**Background**

A university laboratory studies how people handle virtual objects. It needs a right-hand pneumatic haptic glove with which the wearer feels an object touch the skin and resist the closing hand. Several people wear it each day, indoors, for half an hour at a time, and hands get damp. The laboratory has its own control box and infrared cameras, and a technician with hand tools.

**Goals**

- Press each fingertip with at least 1 N, and also touch the palm.
- Resist each closing finger with at least 0.4 N at its tip. This is a cue; it need not stop the finger.
- When idle, resist closing by no more than 0.3 N at a fingertip.
- Follow a command within 50 ms.
- Measure the knuckle and middle joint of each finger without cameras.
- Let the cameras find the hand from behind, beside and ahead.
- Let a worn joint sensor be changed without unpicking the glove.

**Constraints**

- Hands 175 to 195 mm long, wrists 150 to 190 mm round. It goes on over a folded hand 85 mm wide.
- At most 260 g on the arm. Rigid parts at the wrist stay within 140 mm across.
- The wrist bends 50° each way.
- The wearer moves up to 1.5 m from the box, and may pull on the tether with 100 N.
- The box has sixteen proportional air channels, from −60 to 200 kPa, each of which can be regulated lower. Its port face takes two M3 screws 64 mm apart and is drilled to suit. Its USB port gives 5 V, 0.5 A.
- Forty gloves a year. This is a premium instrument; function comes before cost.
- The maker is a prototype workshop with machining, printing, moulding, sewing and laser cutting, and suppliers for sheet metal, castings, mouldings, textiles and electronics.

**Design reasoning**

**What air can do on a finger**

The closing force decides the layout, so I start there. From the knuckle to the tip the index finger is 37 + 21 + 27 = 85 mm long, and the middle finger 90 mm. The brief's 0.4 N on the longer one is 0.036 N m at the knuckle.

A rigid linkage with a brake could give far more. But its pivots must line up with joints that lie about 11.5 mm under the skin of the palm, on hands that differ by 20 mm in length, and its mass rides on the fingers. I prefer to let the wearer's own joints be the pivots and to leave the valves on the bench.

So I lay a row of hollow ribs along the palm side of each digit. Swollen, they push each other apart and resist the curl. A rib is 12.6 mm wide and its chamber has a face of about 43 mm², so 200 kPa gives 0.2 × 43 = 8.6 N at the very best. The ribs touch only through narrow necks at first, so I count on 2.7 N at once and about 4 N after 15° of curl; both are estimates to be tested. The push acts about 15 mm from the knuckle's axis. That makes 0.04 N m at once, or 0.44 N at the middle fingertip.

Stopping a finger that presses with 10 N would take 0.85 N m, so 57 N in the row and 1.3 MPa of air. The box can't give that, and I accept a cue.

Most ribs are 4 mm thick at 6.5 mm pitch on the fingers, and 3.3 mm at 4.7 mm on the thumb. No row reaches the end joint, where the pad needs the room. Ribs open underneath and bonded to a floor would be easier to mould, but an index row would then have some 300 mm of seam under pressure. I mould each row closed, in silicone of Shore 70A, round a printed wax core that is melted out. At forty sets a year that hand work is acceptable. It asks for a drain in every floor, which is filled afterwards.

An idle row is sucked down to −60 kPa so that its ribs fold flat. I estimate that it then resists 45° of curl with 1 N, or 0.18 N at the index fingertip. The thumb's row acts about 20 mm from the knuckle, and the tip is 63 mm away, so the same 1 N would be 0.32 N there, over the brief's 0.3 N. So this row must change to Shore 60A, which isn't in the model yet. It is about two-thirds as stiff: 0.67 × 20 / 63 = 0.21 N. At 200 kPa its walls would stretch half as far again as the fingers'.

**Pressing the skin**

Each fingertip gets a shallow silicone chamber on the outside of the cloth. Its roof is Shore 70A and its floor a 0.6 mm membrane of Shore 50A, so it bulges toward the skin. If 60 mm² of skin bears on it, 20 kPa gives 1.2 N. These channels are regulated to 30 kPa, as a membrane this soft would balloon at the ribs' pressure. Three similar cushions serve the palm. Five rows, five tip pads and three cushions make thirteen channels, within the box's sixteen.

**Cloth and joint sensing**

The shell is 0.4 mm stretch mesh, heat-set on one hand last. I divide it between the joints, with laps that are bonded by stretch film on the digits, so that each length bends at one joint. The cuff is 3 mm padded knit.

Nine strips of conductive rubber, 4 mm wide and 0.3 mm thick, cross the knuckle and middle joint of each finger and the thumb's knuckle. They are fitted with 10% of stretch, so they never go slack. Each end is crimped in a bought terminal that hooks into a resin-printed guide under a screwed cap. To change a strip, the technician takes off two caps and unsolders two tags.

**Thirteen lines past a moving wrist**

Over the hand I want thin lines, and over the tether wide ones. Thirteen 3 mm tubes side by side would cover 39 mm of the hand; 1.5 mm silicone lines need half of that. But their 0.8 mm bore has (2/0.8)⁴ = 39 times the flow resistance of a 2 mm bore for each metre. So a barbed steel union for each channel sits on the wrist and steps a 3 × 2 mm tube down to a 1.5 × 0.8 mm line. Each line runs unbroken to its chamber and is bonded 5 mm deep in its nozzle.

The lines need slack. A coil of 10 mm radius pulled down to 4.5 mm gives 2π × 5.5 = 35 mm. The coils for three of the fingertip pads have two turns, so 69 mm, against about 55 mm for a bent wrist and a fist together.

**What holds against a tug**

A printed PA12 plate on the back of the cuff carries the unions, the strap's buckle and the tracking ring. Nylon powder printing suits it: cradle, comb, bosses and saddles shaped to the wrist come out in one piece, and a mould isn't worth making for forty.

A 6 mm rope is the shortest strand of the 2 m tether. Its crimped stop bears on an ear of the plate. The ear's root is 11 mm high and 7 mm deep, and the pull acts 5 mm outside the plate's side: 100 × 5 / (11 × 7² / 6) = 5.6 MPa, an eighth of the some 45 MPa that breaks printed PA12. The tubes are only clamped in a comb, squeezed from 3 to 2.6 mm. At the far end a milled PVC block, with the tubes potted in, takes the box's two M3 screws.

A 20 mm strap tightens the cuff. It turns round the plate's bar and back on itself, where about 9 cm² of hook tape holds it.

**Letting the cameras find it**

Reflective markers alone are lost when the hand turns away. I add a ring round the wrist with 24 infrared emitters, eighteen in the crown and six in the rear face, unevenly spaced so that the pattern tells them apart. No emitter faces straight ahead; there twenty reflective domes on guides and nails take over. The nail markers also give the end joints, which have no strip.

The ring is two PA12 prints, a liner and a shell that slides over it from the rear, because the emitters are glued and wired inside the shell. Most shine through a 0.8 mm skin, dyed with a black that passes infrared. The bore is 102 mm at its widest, with a flat behind which the board lies. Eight strings of three emitters at 20 mA, plus 20 mA for the electronics, draw 0.18 A, or 0.9 W at 5 V.

**Order of work**

The rib bases are sewn on while the digits are still open, and the rows are then bonded to them, so no needle goes between the ribs. The tip sleeves close the digits. Pads, guides and sensors follow, then the plate and the strap round its bar. The lines go on the unions and a steel cover is screwed over them. The ring follows: liner, board, shell. Once the USB cable is unplugged from the board, four screws free the shell for service.

**Against the brief**

- Fingertip press, 1 N: 1.2 N calculated, to be tested on skin. The palm has its three cushions.
- Closing cue, 0.4 N: 0.44 N estimated at the weakest finger, to be tested.
- Idle resistance, 0.3 N: 0.21 N estimated at 45° of curl on the little finger, the shortest. The thumb's row as drawn misses with 0.32 N; in Shore 60A it would give 0.21 N. That row must fold with at most 0.94 N, and is to be tested on a thumb and at 200 kPa before release. A full fist folds the rows further; its resistance must be worked out and tested.
- Response, 50 ms: about 30 ms estimated, to be tested with the full tether.
- Joint sensing: two strips on each finger cross both joints, but carbon-filled rubber drifts and lags; its readings must be calibrated and tested.
- Cameras: ring and markers between them serve all three views; to be tested in the room.
- Changing a sensor: met.
- Hand and wrist sizes: to be tested at both ends. The cuff is 189 mm round inside at the wrist, so a 150 mm wrist must gather 39 mm of it under the strap.
- Folded hand, 85 mm: the ring's bore has the width, but the cuff is only 66 mm wide inside and must stretch under the plate; to be tested, and given a gusset if it can't.
- Mass, 260 g: 230 g estimated, to be weighed.
- Rigid parts, 140 mm: met, 123 mm across the ring.
- Wrist bend, 50°: the two-turn coils have the slack. The thumb tip's line has one turn, 35 mm, which the wrist alone takes up, so it needs a second; the slack of the other nine must be worked out, and all thirteen lines tried.
- Reach, 1.5 m: met with 2 m.
- Tug, 100 N: the ear holds a straight pull; a sideways pull, the rope's crimp and potting, the stitching and the cuff are to be tested.
- Box: met, with thirteen of sixteen channels, 0.18 of 0.5 A, and screws 64 mm apart.
- Damp hands, several wearers a day: not shown. Cleaning and drying between wearers must be worked out, and wear tested.
- Forty a year: the processes need no costly tools, but there is much hand work. Cost has not been worked out.

One trade-off remains, and two points stay open. Straightening a finger stretches its row with about 3 N, some 0.5 N at the fingertip, so the glove draws the hand toward a half-open rest. A free fist depends on the box's vacuum; a row that is only vented resists more than twice as much, which is over 0.3 N, so the laboratory must say whether that limit also holds without vacuum. And the slack lines stand off the little finger's side of the hand, where they can catch; they need a stretch cover, which the model lacks.

design.py (build123d, millimetres) builds the pieces and their assembly, and ends with product, the parts list, where each made piece names the folder of its shop programs. Part 1 of 3:

FILE: design.py
"""Pneumatic haptic glove, right hand: a knit shell with air-filled ribs and pads, fed through a tether, and a tracking ring at the wrist."""
import math
from collections import namedtuple
from functools import cache, partial

from build123d import *


# ---------------------------------------------------------------- pose
WRIST_AT, RISE, SWING, ROLL = (18, 0, 166), 25, 182, 45
SIDE = Pos(WRIST_AT) * Rot(0, RISE, 0) * Rot(0, 0, SWING)  # x to the fingers, z to the thumb's tip
HAND = SIDE * Rot(-ROLL, 0, 0)  # x to the fingers, y to the little finger, z out of the palm

# ---------------------------------------------------------------- cloth
CLOTH, TAPE_T, PADDING, WEBBING = 0.4, 0.5, 3, 1  # thicknesses
WELT, LAP = 0.5, 6  # the ridge of a side seam; the lap of the other seams
WRIST_Y, WRIST_Z, WRIST_HALF, WRIST_HIGH = 3, -3, 33, 27
# The hand's last, from the cuff to the webs between the fingers: x, centre y, centre z, half width, half height, fullness, tilt, skew
HAND_ROWS = (
    (-66, 9, WRIST_Z, 37, WRIST_HIGH, 2, 0, 0),
    (-47, 4.5, WRIST_Z, 33.5, WRIST_HIGH, 2, 0, 0),
    (-34, WRIST_Y, WRIST_Z, WRIST_HALF, WRIST_HIGH, 2, 0, 0),
    (-13, WRIST_Y, WRIST_Z, WRIST_HALF, WRIST_HIGH, 2, 0, 0),
    (-5, 1, -2, 36, 27.5, 2, 0, 0),
    (4, 1.5, 0, 40, 26, 2.2, 0, 0),
    (15, 3, 1, 42, 23, 2.4, 0, 0),
    (30, 3, 0, 44, 20, 2.7, -2, 0),
    (45, 1, 0.5, 44, 16.5, 3, -4, 0),
    (58, -2, 2, 44, 13, 3.2, -6, 0),
    (68, -3, 0.8, 40, 10.2, 3.4, -5, 3),
    (82, -1, 0.8, 35.5, 9, 4, -3.5, 7),
    (94, 2, 3.3, 34, 8.5, 4, -4.5, 8),
    (102, 3.5, 7, 33, 6.5, 4, -5.5, 8),
    (108, 4.5, 10, 31.5, 3, 4, -5.5, 8),
)
CUFF_REAR, CUFF_FRONT = -62, -12  # the cuff widens with the forearm, from 189 round at the wrist to 200 at its mouth
WRIST_AXIS = 7  # x of the wearer's wrist joint, 85 behind the middle knuckle
PALM_START, PALM_END, PALM_TOP, THENAR_TOP = -8, 77, 48, 71  # the edges of the palm's and the thenar's cloth

# A digit is laid out along its crest, the line on which its ribs stand; s is the distance along it.
# bends: (s, radius, angle) at its joints, three on a finger and two on the thumb; rows: (s, half width, depth, fullness, sink of the crest)
Digit = namedtuple("Digit", "root bends tip rows first_rib pitch link ribs")
KNUCKLE_R, MIDDLE_R, END_R, TIP_R, THUMB_R, RIB_PITCH = 45, 28, 25, 9, 11.5, 6.5
FINGER_DOME, THUMB_DOME = (13, 0.6), (22, 0.7)  # the length of the rounded tip, and how far it leans toward the crest


def finger(knuckle, spread, roll, angles, lengths, half, first_rib, link, ribs):
    middle, end, tip = lengths[0], sum(lengths[:2]), sum(lengths)
    root = first_rib - 4
    rows = ((root - 24, half - 3.5, 12, 2.4, 6), (root - 11, half - 0.5, 22.5, 2.8, 1.5), (root, half, 24, 3, 0), (2, half, 23, 2.8, 0),
            (middle / 2, half - 0.2, 19, 2.5, 0), (middle, half, 19.5, 2.4, 0), ((middle + end) / 2 + 2, half - 0.2, 17.5, 2.3, 0),
            (end + 2, min(half, TIP_R), 2 * TIP_R, 2, 0), (tip, min(half, TIP_R), 2 * TIP_R, 2, 0))
    bends = tuple(zip((0, middle, end), (KNUCKLE_R, MIDDLE_R, END_R), angles))
    return Digit(HAND * Pos(knuckle) * Rot(0, 0, spread) * Rot(roll, 0, 0), bends, tip, rows, first_rib, RIB_PITCH, link, ribs)


DIGITS = {
    "Index": finger((91, -32, 14.5), 16, 5, (27, 26, 8), (37, 21, 27), 9.3, -15, 5, 11),
    "Middle": finger((92, -10.5, 13), 18, 9, (26, 32, 9), (40, 23, 27), 9.3, -18, 6, 12),
    "Ring": finger((88, 10.5, 12.5), 17, 9, (15, 44, 8), (38, 23, 27.5), 9, -19, 6, 12),
    "Little": finger((84, 32, 10), 12, -2, (26, 6, 8), (29, 18, 26), 8.5, -19, 5, 10),
    "Thumb": Digit(SIDE * Pos(69, -9, 40) * Rot(0, -138, 0) * Rot(180, 0, 0), ((13.5, 20, 76), (46, 40, 20)), 81,
                   ((-4, 4, 9, 2, 4), (-2, 6.5, 16, 2, 0.8), (0, 8, 20, 2, 0), (4, 13, 41, 2, 0), (8, 17, 58, 2, 0), (12, 18, 61, 2, 0), (16, 17, 51, 2, 0),
                    (20, 15.5, 42, 2.1, 0), (26, 13, 31, 2.2, 0), (33, 12, 26, 2.2, 0), (42, 11.8, 24, 2.1, 0),
                    (50, THUMB_R, 2 * THUMB_R, 2, 0), (81, THUMB_R, 2 * THUMB_R, 2, 0)),
                   4, 4.7, None, 9),
}
FINGERS = ("Index", "Middle", "Ring", "Little")
# The hand is one room up to the webs, 20 past the knuckles; from there the fingers are 74, 80, 80 and 60 long
WEBS = {"Index": 18, "Middle": 18, "Ring": 19, "Little": 16}  # s from which a finger stands free
SPREAD_AXIS, TIP_SEAM = 11, 15  # past the knuckle; before the end joint
THUMB_KNUCKLE, THUMB_END = 24, 49  # s of the thumb's two joints, 31 apart and 32 from its tip


def sin(angle):
    return math.sin(math.radians(angle))


def cos(angle):
    return math.cos(math.radians(angle))


def heading(place, way=(1, 0, 0)):
    return (place * Pos(way)).position - place.position


def blend(rows, x):
    """The row at x, on smooth curves through the rows that never overshoot them."""
    k = min(max(sum(row[0] <= x for row in rows) - 1, 0), len(rows) - 2)
    step = rows[k + 1][0] - rows[k][0]
    t = min(max((x - rows[k][0]) / step, 0), 1)

    def slope(i, column):
        rates = [(b[column] - a[column]) / (b[0] - a[0]) for a, b in zip(rows[max(i - 1, 0):i + 1], rows[max(i - 1, 0) + 1:i + 2])]
        return 2 * rates[0] * rates[-1] / (rates[0] + rates[-1]) if rates[0] * rates[-1] > 0 else 0

    return [(1 + 2 * t) * (1 - t) ** 2 * rows[k][c] + t * t * (3 - 2 * t) * rows[k + 1][c]
            + step * t * (1 - t) * ((1 - t) * slope(k, c) - t * slope(k + 1, c)) for c in range(1, len(rows[0]))]


# A section lies across x of its place. Fullness: 2 is an ellipse, 3 nearly a box. Its two sides meet in the ridge of a seam.
Section = namedtuple("Section", "place half high fullness welt")
STEEP = 0.9  # the knit is drawn thinner over steep faces, to this share of its thickness
HALF_ROUND = (0, 8, 22, 42, 66, 90, 114, 138, 158, 172, 180)


def on_section(section, angle):
    """The point at an angle round a section, and the way out of the section there."""
    place, half, high, fullness, welt = section
    reach = (abs(cos(angle)) ** fullness + abs(sin(angle)) ** fullness) ** (-1 / fullness)
    point = Vector(0, (half * reach + welt * (angle % 180 == 0)) * cos(angle), high * reach * sin(angle))
    out = Vector(0, *(math.copysign(abs(v) ** (fullness - 1), v) / size for v, size in ((cos(angle), half), (sin(angle), high))))
    return (place * Pos(point)).position, heading(place, out.normalized())


def oval(section_at, s, inset=0):
    """The outline at s of a surface that lies so far under the one through the sections."""
    here, edges = section_at(s), []
    before, after = (section_at(s - 0.5), section_at(s + 0.5)) if inset else (here, here)
    for side in (0, 180):
        points = []
        for angle in HALF_ROUND:
            point, out = on_section(here, side + angle)
            run = on_section(after, side + angle)[0] - on_section(before, side + angle)[0]
            points.append(point - out * inset * (math.hypot(1, STEEP * run.dot(out) / run.dot(heading(here.place))) if inset else 0))
        edges.append(Edge.make_spline(points, parameters=[angle / 180 for angle in HALF_ROUND]))
    return Wire(edges)


# A track is a path of straights and arcs in the XZ plane of "start"; arcs: (from s, to s, radius), positive toward +z.
Track = namedtuple("Track", "start arcs length", defaults=(0,))


def along(track, s):
    """The place on a track at s: x along it."""
    place, done = track.start, 0
    for start, end, radius in track.arcs:
        if s > start:
            turn = math.degrees((min(s, end) - start) / radius)
            place, done = place * Pos(start - done, 0, radius) * Rot(0, -turn, 0) * Pos(0, 0, -radius), min(s, end)
    return place * Pos(s - done, 0, 0)


def track_through(corners, reaches):
    """The track round corners (x, z), each rounded from so far before it to so far after it."""
    legs = [(math.dist(a, b), math.degrees(math.atan2(b[1] - a[1], b[0] - a[0]))) for a, b in zip(corners, corners[1:])]
    arcs, s = [], legs[0][0]
    for (_, before), (length, after), reach in zip(legs, legs[1:], reaches):
        turn = math.radians((after - before + 180) % 360 - 180)
        radius = reach / math.tan(turn / 2)
        arcs.append((s - reach, s - reach + radius * turn, radius))
        s = arcs[-1][1] + length - reach
    return Track(Pos(corners[0][0], 0, corners[0][1]) * Rot(0, -legs[0][1], 0), tuple(arcs), s)


def lane(track, first, last, low, high, width):
    """A strip along a track from s = first to last, between two heights above it."""
    marks = [first, *(s for arc in track.arcs for s in arc[:2] if first + 0.01 < s < last - 0.01), last]
    edges = []
    for z in (low, high):
        for a, b in zip(marks, marks[1:]):
            p, middle, q = ((along(track, s) * Pos(0, -width / 2, z)).position for s in (a, (a + b) / 2, b))
            bent = any(start < (a + b) / 2 < end for start, end, _ in track.arcs)
            edges.append(Edge.make_three_point_arc(p, middle, q) if bent else Edge.make_line(p, q))
    edges += [Edge.make_line(*((along(track, s) * Pos(0, -width / 2, z)).position for z in (low, high))) for s in (first, last)]
    return Solid.extrude(Face(Wire(edges)), (0, width, 0))


def crest_track(name):
    return Track(Location(), tuple((s - r * math.radians(angle) / 2, s + r * math.radians(angle) / 2, r) for s, r, angle in DIGITS[name].bends))


def crest(name, s):
    """The place on the crest at s, in the digit's frame: x along it, z away from the skin."""
    return along(crest_track(name), s)


def core(name, s):
    """The middle of the digit at s, where the wearer's bone lies."""
    _, depth, _, sink = blend(DIGITS[name].rows, s)
    return crest(name, s) * Pos(0, 0, -sink - depth / 2)


def digit_section(name, s):
    half, depth, fullness, _ = blend(DIGITS[name].rows, s)
    return Section(core(name, s), half, depth / 2, fullness, WELT)


def hand_section(x):
    y, z, half, high, fullness, tilt, skew = blend(HAND_ROWS, x)
    return Section(Pos(x, y, z) * Rot(0, 0, skew) * Rot(tilt, 0, 0), half, high, fullness, WELT * min(max(x / 20, 0), 1))


@cache
def digit_last(name, inset=0):
    """The solid form of a digit, inset under the outer face of its cloth."""
    digit, (dome, lean) = DIGITS[name], THUMB_DOME if name == "Thumb" else FINGER_DOME
    start, shoulder = digit.rows[0][0], digit.tip - dome
    stations = [start + (shoulder - start) * k / 28 for k in range(29)]
    if name == "Thumb":
        stations = [*range(start, 28, 2)] + [28 + (shoulder - 28) * k / 10 for k in range(11)]
    outlines = [oval(lambda s: digit_section(name, s), max(s, start + STEEP * inset), inset) for s in stations]
    _, half, high, fullness, _ = digit_section(name, shoulder)
    for angle in (13, 27, 43, 60, 74, 84):
        shrink, wall = cos(angle), 0.9 * inset
        place = core(name, shoulder + (dome - wall) * sin(angle)) * Pos(0, 0, lean * (1 - shrink) * (high - wall))
        outlines.append(oval(lambda _: Section(place, (half - wall) * shrink, (high - wall) * shrink, fullness, WELT * shrink), 0))
    return Solid.make_loft(outlines)


@cache
def hand_last(inset=0):
    """The solid form of wrist and palm, in the hand's frame."""
    start, end = HAND_ROWS[0][0], HAND_ROWS[-1][0]
    return Solid.make_loft([oval(hand_section, min(start + (end - start) * k / 36, end - inset), inset) for k in range(37)])


@cache
def palm_last(inset=0):
    """Palm, thenar and the roots of the fingers as one form; the thenar's sleeve goes over it."""
    with BuildPart() as last:
        add(SIDE.inverse() * HAND * hand_last(inset))
        for name, digit in DIGITS.items():
            add(SIDE.inverse() * digit.root * digit_last(name, inset + CLOTH * (name == "Thumb")))
    return last.part


# Over the knuckles the cloth lies in four gores, one to a finger, which lap in the valleys between the knuckles and round the webs.
# y of a gore's two edges from its crest, and the neighbours under which it is tucked
GORES = {"Index": ((-16, 17), ("Middle",)), "Middle": ((-11.5, 11.5), ()), "Ring": ((-17, 16), ("Middle", "Little")), "Little": ((-10, 16), ())}


@cache
def gore_last(name, inset):
    """The form of hand and fingers round one knuckle, in that finger's frame."""
    neighbours, here = GORES[name][1], DIGITS[name].root.inverse()
    tucked = inset + CLOTH * bool(neighbours)
    forms = [digit_last(name, inset), here * HAND * hand_last(tucked), *(here * DIGITS[other].root * digit_last(other, tucked) for other in neighbours)]
    with BuildPart() as last:
        add(forms)
    return last.part


# A sleeve is cloth drawn over its stretch of the one hand last and trimmed at two parallel planes, a gore at its sides too.
# last(inset) gives the form in the frame "on"; the sleeve lies along x of "frame", from start to end.
Sleeve = namedtuple("Sleeve", "last on frame start end inset thickness sides", defaults=(0, CLOTH, ()))


def sleeve_of(name, first, last, square_at, inset, within=False):
    """The sleeve that covers a digit all round from s = first to last, or stays within them; its ends are square to the crest at square_at."""
    digit, frame = DIGITS[name], crest(name, square_at)
    ends = [sorted((frame.inverse() * crest(name, s) * Pos(0, 0, -z)).position.X for z in (0, blend(digit.rows, s)[1])) for s in (first, last)]
    return Sleeve(partial(digit_last, name), digit.root, digit.root * frame, ends[0][within], ends[1][not within], inset)


def finger_seam(name):
    """s at which a finger's crest leaves the palm's cloth."""
    return PALM_END - (HAND.inverse() * DIGITS[name].root).position.X


def end_joint(name):
    return DIGITS[name].bends[-1][0]


THUMB_UP, THUMB_ALONG = SIDE * Rot(0, -90, 0), SIDE * Rot(0, -70, 0)
THUMB_KNUCKLE_SPAN, THUMB_TIP_SEAM = (70.5, 112), THUMB_END - 3.5
SLEEVES = {
    "Cuff": Sleeve(hand_last, HAND, HAND, CUFF_REAR, CUFF_FRONT, -PADDING, PADDING),
    "Wrist sleeve": Sleeve(hand_last, HAND, HAND, CUFF_FRONT - LAP, PALM_START + LAP, CLOTH),
    "Thenar sleeve": Sleeve(partial(digit_last, "Thumb"), DIGITS["Thumb"].root, THUMB_UP, PALM_TOP - LAP, THENAR_TOP),
    "Thumb knuckle sleeve": Sleeve(partial(digit_last, "Thumb"), DIGITS["Thumb"].root, THUMB_ALONG, *THUMB_KNUCKLE_SPAN, CLOTH),
    "Thumb tip sleeve": sleeve_of("Thumb", THUMB_TIP_SEAM, DIGITS["Thumb"].tip + 5, THUMB_TIP_SEAM, 0),
}
for name in FINGERS:
    middle, _, bend = DIGITS[name].bends[1]
    slant = 2 * TIP_R * math.tan(math.radians(bend / 2))  # by which the middle sleeve begins later on the back
    gore = sleeve_of(name, finger_seam(name) - LAP - 4, WEBS[name] + slant + LAP, 0, CLOTH)
    SLEEVES[f"{name} knuckle sleeve"] = gore._replace(last=partial(gore_last, name), sides=GORES[name][0])
    SLEEVES[f"{name} middle sleeve"] = sleeve_of(name, WEBS[name], end_joint(name) - 1, middle, 0, within=True)
    SLEEVES[f"{name} tip sleeve"] = sleeve_of(name, end_joint(name) - TIP_SEAM, DIGITS[name].tip + 5, end_joint(name) - LAP, CLOTH)


def form_of(sleeve, inset):
    """A sleeve's last in the sleeve's own frame."""
    return sleeve.frame.inverse() * sleeve.on * sleeve.last(inset)


@cache
def make_sleeve(name):
    """One of the knit tubes or gores of the shell."""
    # The shell has a bonded lap between each two joints, so that each piece bends at one joint
    sleeve = SLEEVES[name]
    outer, inner = form_of(sleeve, sleeve.inset), form_of(sleeve, sleeve.inset + sleeve.thickness)
    with BuildPart() as cloth:
        add(outer)
        split(bisect_by=Plane.YZ.offset(sleeve.start), keep=Keep.TOP)
        split(bisect_by=Plane.YZ.offset(sleeve.end), keep=Keep.BOTTOM)
        for y, keep in zip(sleeve.sides, (Keep.TOP, Keep.BOTTOM)):
            split(bisect_by=Plane.ZX.offset(y), keep=keep)
        add(inner, mode=Mode.SUBTRACT)
    return cloth.part


@cache
def make_palm_shell():
    outer, inner = palm_last(), palm_last(CLOTH)
    with BuildPart() as cloth:
        add(outer)
        split(bisect_by=Plane.YZ.offset(PALM_START), keep=Keep.TOP)
        split(bisect_by=Plane.YZ.offset(PALM_END), keep=Keep.BOTTOM)
        split(bisect_by=Plane.XY.offset(PALM_TOP), keep=Keep.BOTTOM)
        add(inner, mode=Mode.SUBTRACT)
    return cloth.part


# ---------------------------------------------------------------- rib actuators
# A row is one closed moulding of Shore 70A, made round a wax core that is melted out: hollow ribs with floors of their own, the necks between them
# and the nozzle. No seam bounds the air. It is a bellows: at 200 kPa it pushes with 2.7 N at once, 4.1 N after 15 degrees of curl and 6.4 N after 45.
# Idle, it is sucked flat, and resists those 45 degrees with 1 N. Its own spring, 3 N on the straight finger, draws the hand to rest
RIB_R, RIB_RAISE = 6.3, 0.6
FINGER_RIB, THUMB_RIB = (4, 4.2), (3.3, 5)  # thickness, and how far in from the rim it is rounded
STOUT = 1.2  # by which the ribs at the ends and in the middle of a row are thicker
RIB_WALL, RIM_WALL, FLOOR_T = 0.7, 0.9, 0.9  # they bear 300 kPa
NECK_W, NECK_H, NECK_Z, AIR_WAY = 4.4, 2.4, 3.3, 1.2  # from rib to rib; the air way is a closed bore, clear of all adhesive
DRAIN_D = 1.3  # the core stands on a print through each floor; the hole drains the wax, is filled with silicone and lies on the base
# The base is a ribbon of elastic tape, faced with soft silicone. It is sewn on bare, by one zigzag seam along it, while the digit is still open;
# the ribs are then bonded on it, so no needle goes between them
BASE_W, BASE_T, BASE_OVER = 6, 0.5, 0.4
TOE, TOE_W, TOE_H = 1.2, 2.6, 1.8  # a toe hooks over each end of the base, places it for bonding, and is tacked down against peeling
TUBE_D, NOZZLE_D, PORT_D, PORT_Z, PORT_DEEP = 1.5, 3.2, 1.4, 2.4, 5  # a line is pushed this deep into its tight nozzle, and bonded
NOZZLES = {"Index": 90, "Middle": 180, "Ring": 180, "Little": 180, "Thumb": -90}  # degrees from the fingertip's way


def rib_at(name, k):
    return DIGITS[name].first_rib + k * DIGITS[name].pitch


def rib_sizes(name):
    return THUMB_RIB if name == "Thumb" else FINGER_RIB


def row_span(name):
    """s of the two ends of a row's base."""
    reach = rib_sizes(name)[0] / 2 + STOUT + BASE_OVER
    return rib_at(name, 0) - reach, rib_at(name, DIGITS[name].ribs - 1) + reach


def row_place(name):
    """A row's own frame lies under its first rib."""
    return crest(name, rib_at(name, 0))


def row_track(name):
    return crest_track(name)._replace(start=row_place(name).inverse())


def rib(thick, radius, rounded):
    with BuildPart() as disc:
        with BuildSketch(Plane(origin=(0, 0, BASE_T + RIB_RAISE), x_dir=(1, 0, 0), z_dir=(0, 1, 0))):
            with Locations((0, radius - rounded)):
                Ellipse(thick / 2, rounded)
                split(bisect_by=Plane.XZ.offset(rounded - radius), keep=Keep.BOTTOM)
            Rectangle(thick, radius - rounded, align=(Align.CENTER, Align.MIN))
        revolve(axis=Axis((0, 0, BASE_T + RIB_RAISE), (1, 0, 0)))
    return disc.part


def nozzle_axis(name):
    """From the middle of the first rib, out through the nozzle."""
    return Plane((0, 0, PORT_Z), z_dir=(cos(NOZZLES[name]), sin(NOZZLES[name]), 0))


def nozzle_length(name):
    chamber = rib_sizes(name)[0] / 2 - RIB_WALL if NOZZLES[name] == 180 else RIB_R - RIM_WALL
    return chamber + PORT_DEEP


def nozzle(name, d, beyond=0):
    return Solid.make_cylinder(d / 2, nozzle_length(name) + beyond, nozzle_axis(name))


def rib_places(name):
    return [along(row_track(name), rib_at(name, k)) for k in range(DIGITS[name].ribs)]


def necks(name, section):
    """A section drawn straight from the middle of each rib to the middle of the next."""
    middles = [(place * Pos(0, 0, NECK_Z)).position for place in rib_places(name)]
    return [Solid.extrude(Plane(a, x_dir=(0, 1, 0), z_dir=b - a) * section.face(), b - a) for a, b in zip(middles, middles[1:])]


def row_outside(name):
    """The ribs with their necks, toes and nozzle, solid."""
    digit, track, (start, end), (thick, rounded) = DIGITS[name], row_track(name), row_span(name), rib_sizes(name)
    shifts = {0: -STOUT / 2, digit.link: 0, digit.ribs - 1: STOUT / 2}
    plain, stout = (rib(thick + extra, RIB_R, rounded) for extra in (0, STOUT))
    links = necks(name, SlotOverall(NECK_W, NECK_H))
    with BuildPart() as row:
        add([place * (Pos(shifts[k], 0, 0) * stout if k in shifts else plain) for k, place in enumerate(rib_places(name))])
        add(links)
        add([lane(track, first, last, 0, TOE_H, TOE_W) for first, last in ((start - TOE, start + 1), (end - 1, end + TOE))])
        add(nozzle(name, NOZZLE_D))
        add(lane(track, start, end, -RIB_R - 1, BASE_T, 4 * RIB_R), mode=Mode.SUBTRACT)
    return row.part


def row_core(name, prints=0.2):
    """The chambers, the way between them, the nozzle's bore and the drains; the last two run on so far past the row."""
    thick, rounded = rib_sizes(name)
    fin, ways = rib(thick - 2 * RIB_WALL, RIB_R - RIM_WALL, rounded), necks(name, Circle(AIR_WAY / 2))
    with BuildPart() as chamber:
        add(fin)
        split(bisect_by=Plane.XY.offset(BASE_T + FLOOR_T))
        with BuildSketch(Plane.XY.offset(BASE_T + FLOOR_T)):
            Circle(DRAIN_D / 2)
        extrude(amount=-FLOOR_T - prints)
    with BuildPart() as air:
        with Locations(*rib_places(name)):
            add(chamber.part)
        add(ways)
        add(nozzle(name, PORT_D, prints))
    return air.part


@cache
def make_ribs(name):
    """Hollow ribs that swell and resist the closing of the finger."""
    outside, air = row_outside(name), row_core(name)
    with BuildPart() as ribs:
        add(outside)
        add(air, mode=Mode.SUBTRACT)
    return ribs.part


def make_rib_base(name):
    with BuildPart() as base:
        add(lane(row_track(name), *row_span(name), 0, BASE_T, BASE_W))
    return base.part


# ---------------------------------------------------------------- pads
MEMBRANE_T, PAD_WALL, PAD_RIM = 0.6, 0.7, 1.5  # a Shore 50A membrane bulges 1.4 to 2 at 30 kPa, and balloons at 60 or more
Pad = namedtuple("Pad", "radius length width height corner border", defaults=(0,))  # radius: of the cloth that it lies on; border: of its membrane
FINGERTIP_R = TIP_R - CLOTH
PADS = {"Dark": Pad(FINGERTIP_R, 21, 13.6, 1.8, 5), "Blue": Pad(FINGERTIP_R, 21, 11, 1.1, 3.5), "Thumb": Pad(THUMB_R, 25, 18, 1.8, 7),
        "Palm": Pad(22, 23, 14, 1.6, 6.5, 0.9)}
MEANDER_LEGS, MEANDER_PITCH, MEANDER_SPAN, MEANDER_W, MEANDER_H, MEANDER_BORE = 6, 3.2, 5.2, 2.2, 2.4, 1
# kind, distance from the tip to its middle, roll toward the little finger
TIP_PADS = {"Index": ("Dark", 16, 25), "Middle": ("Dark", 16, 25), "Ring": ("Blue", 16, 12), "Little": ("Blue", 16, 25), "Thumb": ("Thumb", 19.5, -22)}
# A pad's nozzle is a closed, round socket as deep as a row's; behind it a narrower slot stops the line and lets the air down into the chamber
SLOT_L, SLOT_W, NOZZLE_LEAN = 1.2, 1, 1  # the last: how far outside the slot the nozzle touches the round of the pad
PAD_NOZZLE_R, PAD_NOZZLE_Z = 1.5, 1.3  # the last: its axis over the membrane


def pad_layer(kind, low, high, inset=0):
    """A pad's outline between two heights above the cloth; the origin is on the cloth, under the pad's middle."""
    pad = PADS[kind]
    with BuildPart() as layer:
        with BuildSketch(Plane.XY.offset(-pad.radius)):
            RectangleRounded(pad.length - 2 * inset, pad.width - 2 * inset, pad.corner - inset)
        extrude(amount=2 * pad.radius)
        with Locations((0, 0, -pad.radius)):
            Cylinder(pad.radius + high, 2 * pad.length, rotation=(0, 90, 0), mode=Mode.INTERSECT)
            Cylinder(pad.radius + low, 2 * pad.length, rotation=(0, 90, 0), mode=Mode.SUBTRACT)
    return layer.part


def make_membrane(kind):
    # The thin floor of a pad, which the air bulges against the skin
    return pad_layer(kind, 0, MEMBRANE_T, -PADS[kind].border)


def port_x(kind):
    return -(MEANDER_LEGS - 1) * MEANDER_PITCH / 2 if kind == "Blue" else 0


def pad_port(kind):
    """The bottom of the nozzle's socket, on its axis; z points out along the line, and y away from the cloth."""
    pad = PADS[kind]
    floor = pad.radius + MEMBRANE_T
    angle = math.degrees(math.asin((pad.width / 2 - PAD_RIM) / floor) + math.asin(NOZZLE_LEAN / floor))
    return Pos(port_x(kind), 0, -pad.radius) * Rot(angle, 0, 0) * Pos(0, NOZZLE_LEAN, floor + PAD_NOZZLE_Z) * Rot(90, 0, 0)


def pad_nozzle(kind):
    """Its rounded inner end stands a full wall past the slot."""
    wall = PAD_NOZZLE_R - SLOT_W / 2
    with BuildPart() as boss:
        with BuildSketch(Plane.XY.offset(PORT_DEEP)):
            Circle(PAD_NOZZLE_R)
        extrude(amount=-(PORT_DEEP + SLOT_L + wall))
        fillet(boss.edges().sort_by(Axis.Z)[0], wall)
    return pad_port(kind) * boss.part


def pad_slot(kind):
    with BuildPart() as slot:
        with BuildSketch():
            with Locations((0, -PAD_NOZZLE_R)):
                SlotCenterToCenter(2 * PAD_NOZZLE_R, SLOT_W, rotation=90)
        extrude(amount=-SLOT_L)
    return pad_port(kind) * slot.part


def pad_socket(kind, beyond=0):
    return Solid.make_cylinder(PORT_D / 2, PORT_DEEP + beyond, Plane(pad_port(kind)))


def meander(width, high):
    pad = PADS["Blue"]
    with BuildPart() as ridge:
        with BuildSketch(Plane.XY.offset(-pad.radius)):
            for k in range(MEANDER_LEGS):
                x, side = (k - (MEANDER_LEGS - 1) / 2) * MEANDER_PITCH, 1 - 2 * (k % 2)
                with Locations((x, 0)):
                    SlotCenterToCenter(MEANDER_SPAN + 2, width, rotation=90)
                if k < MEANDER_LEGS - 1:
                    with Locations((x + MEANDER_PITCH / 2, side * (MEANDER_SPAN / 2 + 1))):
                        Rectangle(MEANDER_PITCH, width)
        extrude(amount=2 * pad.radius)
        with Locations((0, 0, -pad.radius)):
            Cylinder(pad.radius + MEMBRANE_T + high, 2 * pad.length, rotation=(0, 90, 0), mode=Mode.INTERSECT)
    return ridge.part


def pad_outside(kind):
    pad = PADS[kind]
    plate = pad_layer(kind, -2, MEMBRANE_T + pad.height)
    extras = [pad_nozzle(kind), *([meander(MEANDER_W, MEANDER_H)] if kind == "Blue" else [])]
    with BuildPart() as outside:
        add(plate)
        if kind != "Blue":
            fillet(outside.faces().sort_by(Axis.Z)[-1].edges(), pad.height - 0.4)
        add(extras)
    return outside.part


def pad_air(kind):
    room = pad_layer(kind, -2, MEMBRANE_T + PADS[kind].height - PAD_WALL, PAD_RIM)
    ways = [pad_slot(kind), *([meander(MEANDER_BORE, MEANDER_H - MEMBRANE_T)] if kind == "Blue" else [])]
    with BuildPart() as air:
        add([room, *ways])
    return air.part


@cache
def make_pad(kind):
    """The stiff side of a pad: a smooth cushion, or a flat one under a raised, meandering channel."""
    pad, outside, air = PADS[kind], pad_outside(kind), pad_air(kind)
    with BuildPart() as cover:
        add(outside)
        add(air, mode=Mode.SUBTRACT)
        add(pad_socket(kind), mode=Mode.SUBTRACT)
        with Locations((0, 0, -pad.radius)):
            Cylinder(pad.radius + MEMBRANE_T, 2 * pad.length, rotation=(0, 90, 0), mode=Mode.SUBTRACT)
    return cover.part


def pad_place(name):
    """The thumb's pad is turned round, so that its nozzle lies on the side of the fingers."""
    kind, from_tip, roll = TIP_PADS[name]
    bone = DIGITS[name].root * core(name, DIGITS[name].tip - from_tip)
    return bone * Rot(-roll, 0, 0) * Pos(0, 0, PADS[kind].radius) * Rot(0, 0, 180 * (name == "Thumb"))


# ---------------------------------------------------------------- guides, markers and stretch sensors on the back
GUIDE_L, GUIDE_W, GUIDE_H, GUIDE_SEAT, GUIDE_EYE, GUIDE_EYES, GUIDE_EYE_Z = 9, 10.4, 4, 24, 1.8, 2.6, 1.5
SENSOR_W, SENSOR_T, SENSOR_OVER = 4, 0.3, 0.9  # the last: its height over the joint
# Each end of a sensor is crimped in a gold-plated terminal, to 60 % of its thickness: less than the 70 % to which a fist thins it.
# The terminal's tag is soldered to a core of the lead, and hooks into the guide's well, which takes the pull
CRIMP_L, CRIMP_GAP, CRIMP_T, TAG_L, TAG_W, TAG_HOOK, CORE_D = 2.5, 0.18, 0.2, 0.7, 2, 0.8, 0.4
GROOVE_W, GROOVE_Z, WELL_L, WELL_W, WELL_Z = 4.8, 3.2, 2.4, 4, 1.9
SENSOR_Z = GROOVE_Z + CRIMP_T + CRIMP_GAP / 2
CAP_L, CAP_T, MARKER_D = 8, 1, 3
CAP_SCREW_D, CAP_SCREW_L, CAP_CLEAR, CAP_PILOT, CAP_SCREWS = 1.4, 4, 1.6, 1.15, [(0, -3.7), (0, 3.7)]
FITTING_D, FITTING_BOSS, FITTING_H, FITTING_EYE_Z = 6, 4, 4, 2
FITTING_W, FITTING_STITCHES, STITCH_D = 8.4, 5.8, 1  # the foot and its holes for the thread
BUTTON_D, BUTTON_H = 11.5, 4.5
NAIL_L, NAIL_W, NAIL_T, NAIL_SEAT = 10, 9, 1.1, 12
# Bands from a pad round to the nail: radius of the cloth, distance from the tip, degrees round from the crest
BAND_W, STUD_D, BANDS = 5, 4, {"Thumb": (THUMB_R, 27, (-75, -160)), "Finger": (FINGERTIP_R, 17, (145, 78))}
# s of the guides on each digit, one on each side of every joint that is measured and 6 clear of the next
GUIDES = {name: (-24, 7 if name == "Little" else 10, end_joint(name) - 9) for name in FINGERS} | {"Thumb": (21, THUMB_END - 7)}
SENSORS = {"Thumb": ("Thumb", 0)} | {f"{name} {joint}": (name, k) for name in FINGERS for k, joint in enumerate(("knuckle", "middle"))}


def back(name, s):
    """The place on the back of a digit at s, in the digit's frame: x toward the tip, z away from the skin."""
    def point(t):
        return (core(name, t) * Pos(0, 0, -blend(DIGITS[name].rows, t)[1] / 2)).position

    step = GUIDE_L / 2 * 0.2 / (point(s + 0.1) - point(s - 0.1)).length
    before, after = point(s - step), point(s + step)
    out = (after - before).cross(Vector(0, -1, 0))
    return Plane(max(point(s), (before + after) / 2, key=out.dot), x_dir=after - before, z_dir=out).location


def guide_seat(name, k):
    """The guide past a knuckle stands on an inner layer of cloth."""
    return back(name, GUIDES[name][k]) * Pos(0, 0, -CLOTH * (k == 1))


def guide_place(name, k):
    return DIGITS[name].root * guide_seat(name, k)


def make_guide():
    """Holds the terminals of two sensor strips, and leads an air line and a sensor lead along the finger."""
    with BuildPart() as guide:
        with BuildSketch(Plane.XY.offset(-1)):
            RectangleRounded(GUIDE_L, GUIDE_W, 1.5)
        extrude(amount=GUIDE_H + 1)
        fillet(guide.faces().sort_by(Axis.Z)[-1].edges(), 0.5)
        with BuildSketch(Plane.YZ):
            with Locations((0, -GUIDE_SEAT)):
                Circle(GUIDE_SEAT)
            with Locations((-GUIDE_EYES / 2, GUIDE_EYE_Z), (GUIDE_EYES / 2, GUIDE_EYE_Z)):
                Circle(GUIDE_EYE / 2)
            with Locations((0, GUIDE_H)):
                Rectangle(GROOVE_W, 2 * (GUIDE_H - GROOVE_Z))
        extrude(amount=GUIDE_L, both=True, mode=Mode.SUBTRACT)
        with BuildSketch(Plane.XY.offset(WELL_Z)):
            Rectangle(WELL_L, WELL_W)
        extrude(amount=GUIDE_H, mode=Mode.SUBTRACT)
        with Locations(*((x, y, GUIDE_H) for x, y in CAP_SCREWS)):
            Hole(CAP_PILOT / 2, CAP_SCREW_L - CAP_T + 0.6)
    return guide.part


def make_guide_cap():
    """Screwed over the terminals, so that a sensor can be changed."""
    with BuildPart() as cap:
        with BuildSketch():
            RectangleRounded(CAP_L, GUIDE_W, 1)
        extrude(amount=CAP_T)
        chamfer(cap.faces().sort_by(Axis.Z)[-1].edges(), 0.2)
        with Locations(*((x, y, CAP_T) for x, y in CAP_SCREWS)):
            Hole(CAP_CLEAR / 2)
    return cap.part


def make_terminal():
    """A flat crimp, as closed, with a hooked solder tag; the origin is the inner corner of the hook, and the strip leaves along x."""
    with BuildPart() as terminal:
        with BuildSketch(Plane.YZ.offset(TAG_L)):
            with Locations((0, CRIMP_T + CRIMP_GAP / 2)):
                RectangleRounded(SENSOR_W + 2 * CRIMP_T, CRIMP_GAP + 2 * CRIMP_T, CRIMP_T)
                Rectangle(SENSOR_W, CRIMP_GAP, mode=Mode.SUBTRACT)
        extrude(amount=CRIMP_L)
        with BuildSketch(Plane.XZ):
            Polygon((TAG_L, 0), (TAG_L, CRIMP_T), (-CRIMP_T, CRIMP_T), (-CRIMP_T, -TAG_HOOK), (0, -TAG_HOOK), (0, 0), align=None)
        extrude(amount=TAG_W / 2, both=True)
    return terminal.part


def terminal_seats(sensor):
    """In the guides before and past the joint, in the digit's frame."""
    name, k = SENSORS[sensor]
    return [guide_seat(name, k + end) * Rot(0, 0, 180 * end) * Pos(WELL_L / 2, 0, GROOVE_Z) for end in (0, 1)]


def terminal_places(sensor):
    return [DIGITS[SENSORS[sensor][0]].root * place for place in terminal_seats(sensor)]


def make_nail_plate():
    # Carries the marker by which cameras follow the end joint
    with BuildPart() as plate:
        with BuildSketch(Plane.XY.offset(NAIL_T)):
            RectangleRounded(NAIL_L, NAIL_W, 2.5)
        extrude(amount=-3 * NAIL_T)
        with Locations((0, 0, -NAIL_SEAT)):
            Cylinder(NAIL_SEAT + NAIL_T + 0.1, 2 * NAIL_L, rotation=(0, 90, 0), mode=Mode.INTERSECT)
            Cylinder(NAIL_SEAT, 2 * NAIL_L, rotation=(0, 90, 0), mode=Mode.SUBTRACT)
    return plate.part


def make_marker():
    """A dome under a retroreflective coat."""
    with BuildPart() as marker:
        Sphere(MARKER_D / 2)
        split(bisect_by=Plane.XY)
    return marker.part


def sensor_track(sensor):
    """From one terminal, taut over the joint, to the next."""
    name, k = SENSORS[sensor]
    under = SENSOR_Z - SENSOR_T / 2 - GROOVE_Z
    rears, fronts = ([(terminal * Pos(x, 0, under)).position for x in (TAG_L, TAG_L + CRIMP_L + 1.1)] for terminal in terminal_seats(sensor))
    joint, chord = back(name, THUMB_KNUCKLE if name == "Thumb" else DIGITS[name].bends[k][0]), Axis(rears[1], fronts[1] - rears[1])
    foot = chord.position + chord.direction * (joint.position - chord.position).dot(chord.direction)
    summit = (joint * Pos(0, 0, SENSOR_OVER)).position
    bridge = [summit] * ((summit - foot).dot(heading(joint, (0, 0, 1))) > 0.3)
    return track_through([(p.X, p.Z) for p in (*fronts, *bridge, *reversed(rears))], (1, *[3] * len(bridge), 1))


def make_sensor(sensor):
    # Carbon-filled natural rubber, Shore 35A, whose resistance rises as the joint bends. Its terminals are crimped on 10 % closer than the guides
    # of the straight finger hold them. So it is never slack; a fist takes it to 100 % of its 400, with 0.8 N
    track = sensor_track(sensor)
    with BuildPart() as strip:
        add(lane(track, 0, track.length, 0, SENSOR_T, SENSOR_W))
    return strip.part


def make_fitting():
    """An eye, sewn on, through which a line runs, and which holds it down on the cloth."""
    with BuildPart() as fitting:
        with BuildSketch():
            SlotOverall(FITTING_W, FITTING_D, rotation=90)
            with GridLocations(1, FITTING_STITCHES, 1, 2):
                Circle(STITCH_D / 2, mode=Mode.SUBTRACT)
        extrude(amount=0.8)
        Box(FITTING_BOSS, FITTING_BOSS, FITTING_H, align=(Align.CENTER, Align.CENTER, Align.MIN))
        fillet(fitting.edges().filter_by(Axis.X).group_by(Axis.Z)[-1], FITTING_BOSS / 2 - 0.2)
        with BuildSketch(Plane.YZ):
            with Locations((0, FITTING_EYE_Z)):
                Circle(GUIDE_EYE / 2)
        extrude(amount=FITTING_D, both=True, mode=Mode.SUBTRACT)
    return fitting.part


def make_strap_button():
    """Anchors the tip of the palm strap, which is tucked under its head."""
    with BuildPart() as button:
        Cylinder(BUTTON_D / 2 - 2, BUTTON_H, align=(Align.CENTER, Align.CENTER, Align.MIN))
        with BuildSketch(Plane.XY.offset(BUTTON_H)):
            Circle(BUTTON_D / 2)
        extrude(amount=-1.4)
        fillet(button.faces().sort_by(Axis.Z)[-1].edges(), 0.8)
    return button.part


def band_track(kind):
    radius, _, (first, last) = BANDS[kind]
    length = (radius + WELT / 2) * math.radians(first - last)
    return Track(Pos(0, 0, radius + WELT / 2), ((1, length - 1, -radius - WELT / 2),), length)


def make_band(kind):
    with BuildPart() as band:
        add(lane(band_track(kind), 0, band_track(kind).length, 0, TAPE_T, BAND_W))
    return band.part


def make_band_stud():
    with BuildPart() as stud:
        Cylinder(STUD_D / 2, 1.2, align=(Align.CENTER, Align.CENTER, Align.MIN))
        fillet(stud.faces().sort_by(Axis.Z)[-1].edges(), 0.5)
        Hole(0.7)
    return stud.part


# ---------------------------------------------------------------- straps
WRIST = HAND * Pos(0, WRIST_Y, WRIST_Z) * Rot(180, 0, 0)  # x to the fingers, z out of the back of the wrist
ROUND_WRIST = HAND * Pos(0, WRIST_Y, WRIST_Z) * Rot(0, 0, 90)  # its XZ plane lies across the wrist
STRAP_W, STRAP_MIDDLE = 20, SIDE * Pos(-29.5, 0, -4) * Rot(0, 10, 6)
STRAP_ARC, STRAP_SIDES, STRAP_FOLD = (234, -44), 8, 7  # degrees round the wrist from the little finger's side; its corners; the width of its fold
# The strap has its loops outside. Past the buckle it runs back 100 over itself, on a patch of hooks, and ends in a free tab. The patch holds
# 9 cm2, some 70 N; it stays whole on an arm 25 larger round, and the tail stays in the buckle while the hand passes
TAIL_CORNERS, HOOK_ARC, HOOK_W, HOOK_T = 4, (94, 14), 19, 1
TAIL_OFF = 2 * WEBBING + HOOK_T
EYELET_D, EYELET_BORE, EYELET_T, EYELET_AT = 10, 6, 1.2, (-22, 128)  # the last: x, and degrees round the wrist
BINDING_W, BINDING_X, BINDING_ARC = 8, -11.5, (38, -26)
LOOP_W, LOOPS = 6, {"Front loop": (11, -17.5, 80), "Rear loop": (14, -51, 76)}  # length, x, degrees round the hand


def round_cuff(angle, stand_off=0, step=0):
    """A point on the cuff, or with a step the corner of two tangents that far apart."""
    grow = PADDING + stand_off
    return (WRIST_HALF + grow) * cos(angle) / cos(step / 2), (WRIST_HIGH + grow) * sin(angle) / cos(step / 2)


def hugging(first, last, count, stand_off=0):
    """Corners and their reaches for a tape that lies on the cuff between two angles."""
    step = (last - first) / count
    corners = [round_cuff(first, stand_off), *(round_cuff(first + step * (k + 0.5), stand_off, step) for k in range(count)), round_cuff(last, stand_off)]
    legs = [math.dist(a, b) for a, b in zip(corners, corners[1:])]
    legs = [2 * legs[0], *legs[1:-1], 2 * legs[-1]]
    return corners, [min(a, b) / 2 - 0.6 for a, b in zip(legs, legs[1:])]


def strap_track():
    """Round the wrist, round the buckle's bar and back on itself, where hook and loop hold it."""
    corners, reaches = hugging(*STRAP_ARC, STRAP_SIDES)
    tail, tail_reaches = (outer[::-1] for outer in hugging(*STRAP_ARC, STRAP_SIDES, TAIL_OFF))
    (x0, z0), (x1, z1) = corners[-2:]
    out = STRAP_FOLD / math.dist(corners[-2], corners[-1])
    fold = [(x1 - (z1 - z0) * out, z1 + (x1 - x0) * out), round_cuff(-29, 8.5)]
    return track_through(corners + fold + tail[2:2 + TAIL_CORNERS], reaches[:-1] + [reaches[-1] - 2, 2.2, 2.6, 4] + tail_reaches[1:TAIL_CORNERS])


def on_tail(angle):
    """s of the strap's tail at an angle round the wrist."""
    track, (x, z) = strap_track(), round_cuff(angle, TAIL_OFF)
    return min(range(round(track.arcs[STRAP_SIDES + 2][1]), round(track.length)), key=lambda s: (along(track, s).position - Vector(x, 0, z)).length)


def hook_span():
    return sorted(on_tail(angle) for angle in HOOK_ARC)


def strap_layer(first, last, low, high, width):
    """A stretch of the strap's way, which lies a little askew on the cuff."""
    track, middle = strap_track(), ROUND_WRIST.inverse() * STRAP_MIDDLE
    with BuildPart() as strap:
        add(lane(track, first, last, low, high, 120))
        with Locations(middle):
            Box(width, 200, 200, mode=Mode.INTERSECT)
    return strap.part


def make_wrist_strap():
    return strap_layer(0, strap_track().length, 0, WEBBING, STRAP_W)


def make_hook_patch():
    return strap_layer(*hook_span(), WEBBING, WEBBING + HOOK_T, HOOK_W)


def make_strap_eyelet():
    with BuildPart() as eyelet:
        Cylinder(EYELET_D / 2, EYELET_T, align=(Align.CENTER, Align.CENTER, Align.MIN))
        Hole(EYELET_BORE / 2)
        fillet(eyelet.faces().sort_by(Axis.Z)[-1].edges(), EYELET_T / 2)
    return eyelet.part


def binding_track():
    return track_through(*hugging(*BINDING_ARC, 2))


def make_cuff_binding():
    track = binding_track()
    with BuildPart() as binding:
        add(lane(track, 0, track.length, 0, TAPE_T, BINDING_W))
    return binding.part


def make_loop(name):
    with BuildPart() as tape:
        with BuildSketch():
            RectangleRounded(LOOPS[name][0], LOOP_W, 0.5)
        extrude(amount=TAPE_T)
    return tape.part


# The palm strap in the flat: its two edges from the button to the back of the hand, and its folds (x, y, skew, angle, radius)
PALM_STRAP = HAND * Pos(0, 0, 28.5) * Rot(0, 0, 90)
PALM_STRAP_EDGES = (((-17.5, -29), (-7, -26.5), (10, -26.5), (31, -24.5), (46, -26), (58, -31), (68, -43), (79, -56), (92, -69.5)),
                    ((-18.5, -23.5), (-8, -15), (6, -5), (24, 0.5), (44, 4), (60, 1.5), (77, -16), (101, -42), (127.5, -70)))
PALM_STRAP_FOLDS = ((29, 0, 0, 45, 35), (84, -40, -45, 160, 18))
PALM_STRAP_T, ROLL_K = 1, 0.5


def folded(point):
    """Where a point of the palm strap's underside lies once the strap is folded."""
    place = Location()
    for x, y, skew, angle, radius in PALM_STRAP_FOLDS:
        allowance = math.radians(angle) * (radius + ROLL_K * PALM_STRAP_T)
        fold = Pos(x, y) * Rot(0, 0, skew) * Pos(-allowance / 2, 0)
        past = min(max((fold.inverse() * Pos(point)).position.X, 0), allowance)
        place *= fold * Pos(0, 0, -radius) * Rot(0, angle * past / allowance, 0) * Pos(-past, 0, radius) * fold.inverse()
    return place * Pos(point)


def palm_strap_rungs(count):
    """Pairs of points across the flat strap, on smooth curves through those of its edges."""
    edges = [[(k, *point) for k, point in enumerate(edge)] for edge in PALM_STRAP_EDGES]
    return [[Vector(blend(edge, (len(edge) - 1) * k / count)) for edge in edges] for k in range(count + 1)]


def make_palm_strap():
    """Gathers the palm's lines and leads them round the heel of the hand."""
    grid = [[folded(a + (b - a) * k / 8) for k in range(9)] for a, b in palm_strap_rungs(48)]
    under, over = (Face.make_surface_from_array_of_points([[(p * Pos(0, 0, z)).position for p in rung] for rung in grid], tol=0.03)
                   for z in (0, PALM_STRAP_T))
    rims = [Face.make_surface_from_curves(a, b) for a, b in zip(under.edges(), over.edges())]
    with BuildPart() as strap:
        add(Solid(Shell([under, over, *rims])))
    return strap.part


def seat(x, z, spin=0):
    """The place on the palm's cloth at x and z of the side view: its z stands out of the cloth, its x is turned from the fingers' way by spin."""
    point, normal = max(palm_last().find_intersection_points(Axis((x, 0, z), (0, 1, 0))), key=lambda hit: hit[0].Y)
    way = Vector(cos(spin), 0, sin(spin))
    return SIDE * Plane(point, x_dir=way - normal * way.dot(normal), z_dir=normal).location


# ---------------------------------------------------------------- line unions
# Each of the 13 chambers has a tube of its own from its own valve in the control box; a union at the wrist steps it down to the line on the hand.
CHANNELS, CHANNEL_PITCH, UNION_PITCH = 13, 3.5, 3.9
CHANNEL_YS, UNION_YS = ([(k - (CHANNELS - 1) / 2) * pitch for k in range(CHANNELS)] for pitch in (CHANNEL_PITCH, UNION_PITCH))
COLLAR_D, COLLAR_L, FERRULE_D, FERRULE_BORE, FERRULE_L = 3.6, 2.5, 2.3, 1.55, 3
BARBS = {-1: (2.1, 2.5, 6.5, 1.4), 1: (1, 1.25, 5.5, 0.65)}  # to the rear for a bore of 2, to the front for 0.8: shank, crest, length, bore
COVER_L, COVER_W, COVER_T, COVER_CORNER = 17, 65, 1.5, 2
COVER_SCREWS = [(x, y) for x in (-5.5, 5.5) for y in (-29, 29)]
SCREW_CLEAR, SCREW_PILOT = 2.4, 1.7  # for M2 and for 2.2 tapping screws
INSERTS, INSERT_L = {2: 3, 2.5: 3.5}, 4  # thread and hole of heat-set inserts
TETHER_TUBE_D, HOST_D, LEAD_D, CORD_D, ROPE_D = 3, 2.5, 1.2, 2, 6
SQUEEZE = 0.4  # by which a comb or a clip is narrower than what it grips


def make_union():
    """Two barbs on a collar; a ferrule is crimped on the silicone line behind the crest of its barb."""
    with BuildPart() as union:
        with BuildSketch(Plane.XZ):
            for way, (shank, crest_d, length, bore) in BARBS.items():
                foot, tip = COLLAR_L / 2, COLLAR_L / 2 + length
                outline = ((0, bore), (0, COLLAR_D), (foot, COLLAR_D), (foot, shank), (tip - 2, shank), (tip - 2, crest_d), (tip, shank - 0.1), (tip, bore))
                Polygon(*((way * x, d / 2) for x, d in outline[::-way]), align=None)
            with Locations((COLLAR_L / 2, FERRULE_BORE / 2)):
                Rectangle(FERRULE_L, (FERRULE_D - FERRULE_BORE) / 2, align=Align.MIN)
        revolve(axis=Axis.X)
    return union.part


def make_union_cover():
    """Keeps the unions in their cradle, and guards their barbs."""
    with BuildPart() as cover:
        with BuildSketch():
            RectangleRounded(COVER_L, COVER_W, COVER_CORNER)
            with Locations(*COVER_SCREWS):
                Circle(SCREW_CLEAR / 2, mode=Mode.SUBTRACT)
        extrude(amount=COVER_T)
    return cover.part


# ---------------------------------------------------------------- tracking ring
RING_ON_WRIST = Pos(-49, 0, 10.5) * Rot(0, 16, 0)
RING = WRIST * RING_ON_WRIST
RING_W, RING_BORE, RING_CHORD, RING_RIM, RING_CROWN, RING_EDGE = 32, 51, 40.5, 58.3, 61.5, 1.4
RING_WALL, LINER_R, RING_PLAY, RING_HEAD_R, RING_BOSS_D, HEAD_BORE = 3, 55.9, 0.3, 57.9, 7, 4.6
# Round the ring: degrees from the back of the wrist toward the little finger, and x
RING_SCREWS = ((52, 0), (97, -8), (194, 7), (291, 0))
# The infrared markers: 18 in the crown and 6 in the rear face, unevenly spaced so that the pattern tells them apart. They shine 60 degrees
# to each side, through pinholes or through a skin of the nylon, whose black dye passes infrared
REAR = -RING_W / 2
LEDS = ((8, 8), (27, -7), (35, REAR), (44, 9), (67, 0), (78, REAR), (83, -8), (108, 8), (129, 6), (146, -8), (166, REAR), (172, 7),
        (329, 6), (347, -8), (318, REAR), (303, -7), (281, 9), (272, REAR), (262, -8), (243, 8), (222, 0), (214, REAR), (205, -9), (191, -4))
PINHOLES, PINHOLE_D, LED_SKIN, REAR_LED_R = (67, 129, 191, 222), 2.4, 0.8, 54.6
LED_SIZE, LED_PLAY, LED_STRING = (2.8, 3.5, 1.9), 0.25, 3  # PLCC-2
KEY_L, KEY_W, KEY_PLAY = 2.5, 5, 0.25  # clocks the shell to its screws
SEAM_AT, TAB_AT = 90, 143
RIM_LUGS = ((106, 10, 1), (160, 4, 2.5))  # on the rear face: degrees, width, height

LIP_LEAD = 0.6  # the chamfer that leads the shell onto the liner
TAB_L, TAB_W, TAB_T, TAB_R, TAB_EYE = 12, 12, 4, 54.5, 9
POSTS = [(x, y) for x in (-1.5, -10) for y in (-26.5, 26.5)]
POST_D, POST_CLEAR = 7, 2.8  # for M2.5 screws
BOARD_L, BOARD_W, BOARD_T, BOARD_CORNER, BOARD_LIFT = 24, 45, 1, 2, 2  # low enough for the shell's lip to pass 1.3 over the mated plugs
SOCKET_INSET, MARKER_SOCKET_X = 3.3, -1  # of a socket's middle from the board's edge
SH_SOCKET, SH_PLUG, SH_FRONT = (7, 4.25, 2.9), (7, 2, 2.8), 2.6  # JST SH, 5 ways: the socket, what the mated plug stands out of it, and its mouth from its middle
BOARD_SCREWS = [(x, y) for x in (-9, 9) for y in (-19.5, 19.5)]
FLOOR_Z = RING_CHORD + RING_WALL
BOARD_Z = FLOOR_Z + BOARD_LIFT
SOCKET_Z, HOST_Y, SENSOR_WINDOW, HOST_WINDOW = BOARD_Z + BOARD_T + 1.6, 10, (14, 4.5), (8, 4.5)
LACING_SLOT, LACING_BAR, CLIP_L, CLIP_JAWS, CLIP_WALL, CLIP_THROAT = 1.5, 2, 11, 4, 1.4, 1.8  # relief for the sensors' leads and the host cable


def round_ring(angle, x, radius):
    """A place on the ring, z outward."""
    return Rot(angle, 0, 0) * Pos(x, 0, radius)


def crown(x):
    """The ring's outer radius."""
    return RING_CROWN - (RING_CROWN - RING_RIM) * (2 * x / RING_W) ** 2


def led_place(angle, x):
    """The floor of a marker's pocket, z outward."""
    if x == REAR:
        return round_ring(angle, x, REAR_LED_R) * Rot(0, -90, 0) * Pos(0, 0, -LED_SKIN)
    return round_ring(angle, x, crown(x)) * Rot(0, math.degrees(math.atan(crown(x - 0.5) - crown(x + 0.5))), 0) * Pos(0, 0, -LED_SKIN)


def ring_bore(grow=0):
    """Round, but for a flat behind which the board lies."""
    with BuildSketch() as bore:
        Circle(RING_BORE + grow)
        with Locations((0, RING_CHORD + grow)):
            Rectangle(3 * RING_BORE, RING_BORE, align=(Align.CENTER, Align.MIN), mode=Mode.SUBTRACT)
        fillet(bore.vertices().group_by(Axis.Y)[-1], 6 + grow)
    return bore.sketch


def make_ring_liner():
    """The inner wall and the front face of the ring."""
    inside, outside, front = ring_bore(), ring_bore(RING_WALL), Plane.YZ.offset(RING_W / 2)
    with BuildPart() as liner:
        with BuildSketch(front):
            add(outside)
        extrude(amount=-(RING_W - RING_WALL))
        with BuildSketch(front):
            Circle(LINER_R)
        extrude(amount=-RING_WALL)
        with Locations(*(round_ring(*screw, LINER_R) for screw in RING_SCREWS)):
            Cylinder(RING_BOSS_D / 2, LINER_R - RING_BORE, align=(Align.CENTER, Align.CENTER, Align.MAX))
        Cylinder(LINER_R, RING_W + 2, rotation=(0, 90, 0), mode=Mode.INTERSECT)
        with BuildSketch(front):
            add(inside)
        extrude(amount=-RING_W, mode=Mode.SUBTRACT)
        chamfer(liner.faces().sort_by(Axis.X)[-1].inner_wires()[0].edges(), 0.6)
        with BuildSketch(Plane.XY.offset(FLOOR_Z)):
            with Locations(*BOARD_SCREWS):
                Circle(2.5)
        extrude(amount=BOARD_LIFT)
        with Locations(*(round_ring(*screw, LINER_R) for screw in RING_SCREWS)):
            Hole(SCREW_PILOT / 2, 6.2)
        with Locations(*((*screw, BOARD_Z) for screw in BOARD_SCREWS)):
            Hole(SCREW_PILOT / 2, BOARD_LIFT + 2 * RING_WALL)
        with Locations(*((*post, FLOOR_Z) for post in POSTS)):
            Hole(POST_CLEAR / 2, 2 * RING_WALL)
        with BuildSketch(front):
            with Locations((0, SOCKET_Z)):
                RectangleRounded(*SENSOR_WINDOW, 1)  # for the sensors' plug
            with Locations((0, SOCKET_Z + SENSOR_WINDOW[1] / 2 + LACING_BAR + LACING_SLOT / 2)):
                SlotOverall(SENSOR_WINDOW[0], LACING_SLOT)
        extrude(amount=-RING_WALL, mode=Mode.SUBTRACT)
        with Locations((REAR + RING_WALL, 0, FLOOR_Z)):
            Box(2 * (KEY_L + KEY_PLAY), KEY_W + 2 * KEY_PLAY, 3 * RING_WALL, mode=Mode.SUBTRACT)
    return liner.part


def make_ring_shell():
    """The crowned outer wall and the rear face; it slides over the liner from the rear."""
    half, inner, mouth, bore = RING_W / 2, RING_W / 2 - RING_WALL, LINER_R + RING_PLAY, ring_bore()
    lugs = [round_ring(TAB_AT, -half, TAB_R) * cord_tab(), Pos(-half, HOST_Y, SOCKET_Z) * host_clip()]
    with BuildPart() as shell:
        with BuildSketch(Plane.XZ) as profile:
            with BuildLine():
                ThreePointArc((half, RING_RIM), (0, RING_CROWN), (-half, RING_RIM))
                Polyline((-half, RING_RIM), (-half, RING_CHORD - 1), (-inner, RING_CHORD - 1), (-inner, crown(inner) - RING_WALL))
                ThreePointArc((-inner, crown(inner) - RING_WALL), (0, RING_CROWN - RING_WALL), (inner, crown(inner) - RING_WALL))
                Polyline((inner, crown(inner) - RING_WALL), (inner, mouth), (half - LIP_LEAD, mouth), (half, mouth + LIP_LEAD), (half, RING_RIM))
            make_face()
            fillet([v for v in profile.vertices() if abs(v.Y - RING_RIM) < 0.01], RING_EDGE)
        revolve(axis=Axis.X)
        with BuildSketch(Plane.YZ):
            add(bore)
        extrude(amount=-RING_W, mode=Mode.SUBTRACT)
        for angle, x in RING_SCREWS:
            with Locations(round_ring(angle, x, mouth)):
                Cylinder(RING_BOSS_D / 2, crown(abs(x) + RING_BOSS_D / 2) - mouth - 0.5, align=(Align.CENTER, Align.CENTER, Align.MIN))
        with BuildSketch(Plane.XY.offset(RING_CHORD)) as key:
            with Locations((-inner, 0)):
                Rectangle(KEY_L, KEY_W, align=(Align.MIN, Align.CENTER))
            chamfer(key.vertices().group_by(Axis.X)[-1], 0.8)
        extrude(amount=RING_WALL)
        for angle, width, height in RIM_LUGS:
            with Locations(round_ring(angle, 1 - half, RING_RIM - 4.5)):
                Box(height + 1, width, 5, align=(Align.MAX, Align.CENTER, Align.MIN))
        with Locations(*(round_ring(*screw, RING_CROWN + 1) for screw in RING_SCREWS)):
            CounterBoreHole(SCREW_CLEAR / 2, HEAD_BORE / 2, RING_CROWN + 1 - RING_HEAD_R, 8)
        with Locations(*(led_place(*led) for led in LEDS)):
            Box(*(size + 2 * LED_PLAY for size in LED_SIZE[:2]), RING_WALL, align=(Align.CENTER, Align.CENTER, Align.MAX), mode=Mode.SUBTRACT)
        with Locations(*(led_place(*led) for led in LEDS if led[0] in PINHOLES)):
            Hole(PINHOLE_D / 2, RING_WALL)
        with BuildSketch(Plane.XZ.rotated((SEAM_AT, 0, 0))):
            with BuildLine():
                ThreePointArc((half, RING_RIM - 0.4), (0, RING_CROWN - 0.4), (-half, RING_RIM - 0.4))
                Polyline((-half, RING_RIM - 0.4), (-half, RING_CROWN + 1), (half, RING_CROWN + 1), (half, RING_RIM - 0.4))
            make_face()
        extrude(amount=0.4, both=True, mode=Mode.SUBTRACT)
        with BuildSketch(Plane.YZ.offset(-half)):
            with Locations((HOST_Y, SOCKET_Z)):
                RectangleRounded(*HOST_WINDOW, 1)  # for the host cable's plug
        extrude(amount=RING_WALL, mode=Mode.SUBTRACT)
        add(lugs)
    return shell.part


def host_clip():
    """A shelf under the host cable's window, with two jaws into which the cable is pressed."""
    sill, bore, lip = HOST_WINDOW[1] / 2, HOST_D - SQUEEZE, CLIP_THROAT / 2
    with BuildPart() as clip:
        with Locations((0, 0, -sill)):
            Box(CLIP_L, HOST_WINDOW[0], RING_WALL, align=(Align.MAX, Align.CENTER, Align.MAX))
        with BuildSketch(Plane.YZ.offset(-CLIP_L)):
            Rectangle(bore + 2 * CLIP_WALL, 2 * sill)
            Circle(bore / 2, mode=Mode.SUBTRACT)
            Polygon((-lip, 0), (lip, 0), (lip, 1), (1.4, sill), (-1.4, sill), (-lip, 1), align=None, mode=Mode.SUBTRACT)
        extrude(amount=CLIP_JAWS)
    return clip.part


def cord_tab():
    """The lanyard by which the glove is hung up is knotted through its eye."""
    with BuildPart() as tab:
        with BuildSketch():
            with Locations((-TAB_L / 2, 0)):
                Rectangle(TAB_L, TAB_W)
        extrude(amount=TAB_T / 2, both=True)
        fillet(tab.faces().sort_by(Axis.X)[0].edges(), 0.8)
        with BuildSketch(Plane.XZ):
            with Locations((-TAB_EYE, 0)):
                Circle(CORD_D / 2 + 0.1)
        extrude(amount=TAB_W, both=True, mode=Mode.SUBTRACT)
    return tab.part


def make_led():
    """It shines up from z = 0, and has a terminal round each end."""
    width, length, height = LED_SIZE
    with BuildPart() as led:
        Box(width, length - 0.3, height - 0.15, align=(Align.CENTER, Align.CENTER, Align.MAX))
        with Locations(*((0, side * (length / 2 - 0.4), -height) for side in (-1, 1))):
            Box(width - 0.6, 0.8, height / 2, align=(Align.CENTER, Align.CENTER, Align.MIN))
    return led.part
